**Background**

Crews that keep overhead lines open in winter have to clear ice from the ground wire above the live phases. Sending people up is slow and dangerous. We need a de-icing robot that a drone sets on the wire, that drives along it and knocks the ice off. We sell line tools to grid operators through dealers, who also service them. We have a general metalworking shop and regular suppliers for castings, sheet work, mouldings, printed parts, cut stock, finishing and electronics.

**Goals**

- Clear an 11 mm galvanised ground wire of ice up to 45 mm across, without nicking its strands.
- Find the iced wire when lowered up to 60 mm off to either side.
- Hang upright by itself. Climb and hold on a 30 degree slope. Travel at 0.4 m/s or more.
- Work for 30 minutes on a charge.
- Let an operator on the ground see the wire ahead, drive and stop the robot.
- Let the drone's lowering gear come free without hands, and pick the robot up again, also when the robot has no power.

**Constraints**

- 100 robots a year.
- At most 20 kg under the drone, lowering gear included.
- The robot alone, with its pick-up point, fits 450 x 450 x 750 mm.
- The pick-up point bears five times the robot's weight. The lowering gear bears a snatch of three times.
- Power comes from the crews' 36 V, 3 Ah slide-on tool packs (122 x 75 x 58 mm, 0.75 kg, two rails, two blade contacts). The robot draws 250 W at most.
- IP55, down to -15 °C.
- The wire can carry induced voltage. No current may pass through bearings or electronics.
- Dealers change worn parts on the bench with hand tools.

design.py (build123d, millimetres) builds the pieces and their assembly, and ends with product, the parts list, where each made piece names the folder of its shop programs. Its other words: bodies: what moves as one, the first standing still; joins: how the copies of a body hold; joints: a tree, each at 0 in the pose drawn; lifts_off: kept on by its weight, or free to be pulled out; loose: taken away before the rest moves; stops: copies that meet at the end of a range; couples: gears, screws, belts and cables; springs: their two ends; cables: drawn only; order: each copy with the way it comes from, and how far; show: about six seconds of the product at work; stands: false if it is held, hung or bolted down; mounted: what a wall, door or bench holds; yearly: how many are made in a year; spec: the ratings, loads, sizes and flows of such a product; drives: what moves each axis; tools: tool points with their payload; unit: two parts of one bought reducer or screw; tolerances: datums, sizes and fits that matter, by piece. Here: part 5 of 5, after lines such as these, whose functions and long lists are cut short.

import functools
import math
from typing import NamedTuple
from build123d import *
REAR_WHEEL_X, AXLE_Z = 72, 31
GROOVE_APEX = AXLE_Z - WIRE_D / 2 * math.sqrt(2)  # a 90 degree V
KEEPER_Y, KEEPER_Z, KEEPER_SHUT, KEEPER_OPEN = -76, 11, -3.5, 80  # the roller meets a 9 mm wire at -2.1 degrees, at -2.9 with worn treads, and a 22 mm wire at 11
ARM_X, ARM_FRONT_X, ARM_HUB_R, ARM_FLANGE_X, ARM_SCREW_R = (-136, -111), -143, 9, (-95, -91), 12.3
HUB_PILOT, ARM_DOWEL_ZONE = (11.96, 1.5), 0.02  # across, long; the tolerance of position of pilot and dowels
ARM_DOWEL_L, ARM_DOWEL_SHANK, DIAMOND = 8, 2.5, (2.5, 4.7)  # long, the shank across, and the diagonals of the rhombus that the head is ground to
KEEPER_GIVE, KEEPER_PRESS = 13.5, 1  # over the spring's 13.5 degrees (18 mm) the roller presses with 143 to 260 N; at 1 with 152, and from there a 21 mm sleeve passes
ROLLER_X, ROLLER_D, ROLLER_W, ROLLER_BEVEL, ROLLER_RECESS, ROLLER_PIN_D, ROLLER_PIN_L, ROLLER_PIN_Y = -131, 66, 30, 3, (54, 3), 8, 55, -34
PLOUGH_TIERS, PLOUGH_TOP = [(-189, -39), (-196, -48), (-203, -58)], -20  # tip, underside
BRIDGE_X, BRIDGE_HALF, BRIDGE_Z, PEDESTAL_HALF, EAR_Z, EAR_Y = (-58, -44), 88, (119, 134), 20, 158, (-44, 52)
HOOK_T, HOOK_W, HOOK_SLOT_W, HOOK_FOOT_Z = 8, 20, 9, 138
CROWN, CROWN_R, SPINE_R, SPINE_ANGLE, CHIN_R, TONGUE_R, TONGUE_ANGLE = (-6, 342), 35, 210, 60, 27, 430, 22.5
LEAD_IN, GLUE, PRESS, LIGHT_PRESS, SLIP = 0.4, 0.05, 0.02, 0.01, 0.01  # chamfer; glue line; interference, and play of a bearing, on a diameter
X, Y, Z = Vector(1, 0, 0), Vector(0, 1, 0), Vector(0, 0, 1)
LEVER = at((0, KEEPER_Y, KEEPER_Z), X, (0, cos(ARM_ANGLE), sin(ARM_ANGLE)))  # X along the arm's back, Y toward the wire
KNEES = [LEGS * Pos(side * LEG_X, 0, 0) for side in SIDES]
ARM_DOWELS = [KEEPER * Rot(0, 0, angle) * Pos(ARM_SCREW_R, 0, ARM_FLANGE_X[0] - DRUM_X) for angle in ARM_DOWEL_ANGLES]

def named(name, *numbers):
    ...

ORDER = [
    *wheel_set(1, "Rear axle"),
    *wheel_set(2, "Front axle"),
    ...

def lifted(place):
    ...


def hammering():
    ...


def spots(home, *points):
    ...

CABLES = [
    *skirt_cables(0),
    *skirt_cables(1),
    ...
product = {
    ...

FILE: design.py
    "tolerances": {  # the hub's pilot and dowel holes are cut in one set-up, and gauged from its flange and pilot
        "Keeper hub": {"general": "ISO 2768-mK", "datums": [list(p) for p in spots(LEVER, (ARM_SCREW_R, 0, ARM_FLANGE_X[1]), (HUB_PILOT[0] / 2, 0, ARM_FLANGE_X[1] + HUB_PILOT[1] / 2))],
                       "features": [{"at": list(spots(place, (0, 0, HUB_PILOT[1] / 2))[0]), "d": d, "position": ARM_DOWEL_ZONE}
                                    for place, d in ((LEVER * Pos(0, 0, ARM_FLANGE_X[1]), HUB_PILOT[0]), *((dowel, ARM_DOWEL_SHANK - PRESS) for dowel in ARM_DOWELS))]},
    },
    "cables": CABLES,
    "order": ORDER,
    "show": [
        {"move": {"stirrup": 400}, "seconds": 1},
        {"move": {"keeper": KEEPER_OPEN}, "seconds": 0.9},
        {"move": {"keeper": -KEEPER_PRESS, "give": KEEPER_PRESS}, "seconds": 0.9},
        *hammering(),
    ],
    "stands": False,
    "mounted": ["Ground wire-1"],
    "spec": {
        "grams": 17500,  # an estimate: robot 15 kg, stirrup 1.8 kg, and 0.7 kg of wire
        "volts": 36,
        "watts": 250,
        "ip": 55,
        "loads": [
            {"on": "Hook-1", "newtons": 750, "way": list(Z), "at": lifted(Pos(BRIDGE_X[0] + HOOK_T / 2, CROWN[0], CROWN[1] + CROWN_R - HOOK_W / 2))},  # five times the weight
            *({"on": name, "newtons": 225, "way": list(Z), "at": lifted(place)} for name, place in zip(named("Stirrup rod", 1, 2), KNEES)),  # the drone's snatch: three times the weight
            {"on": "Ice plough-1", "newtons": 370, "way": list(X), "at": lifted(Pos(PLOUGH_TIERS[2][0], 0, PLOUGH_TIERS[1][1]))},  # the wheels' peak pull
            {"on": "Keeper roller-1", "newtons": 330, "way": list(-Z), "at": lifted(Pos(ROLLER_X, 0, GROOVE_APEX - AXLE_Z))},  # the keeper's peak torque
        ],
    },
}
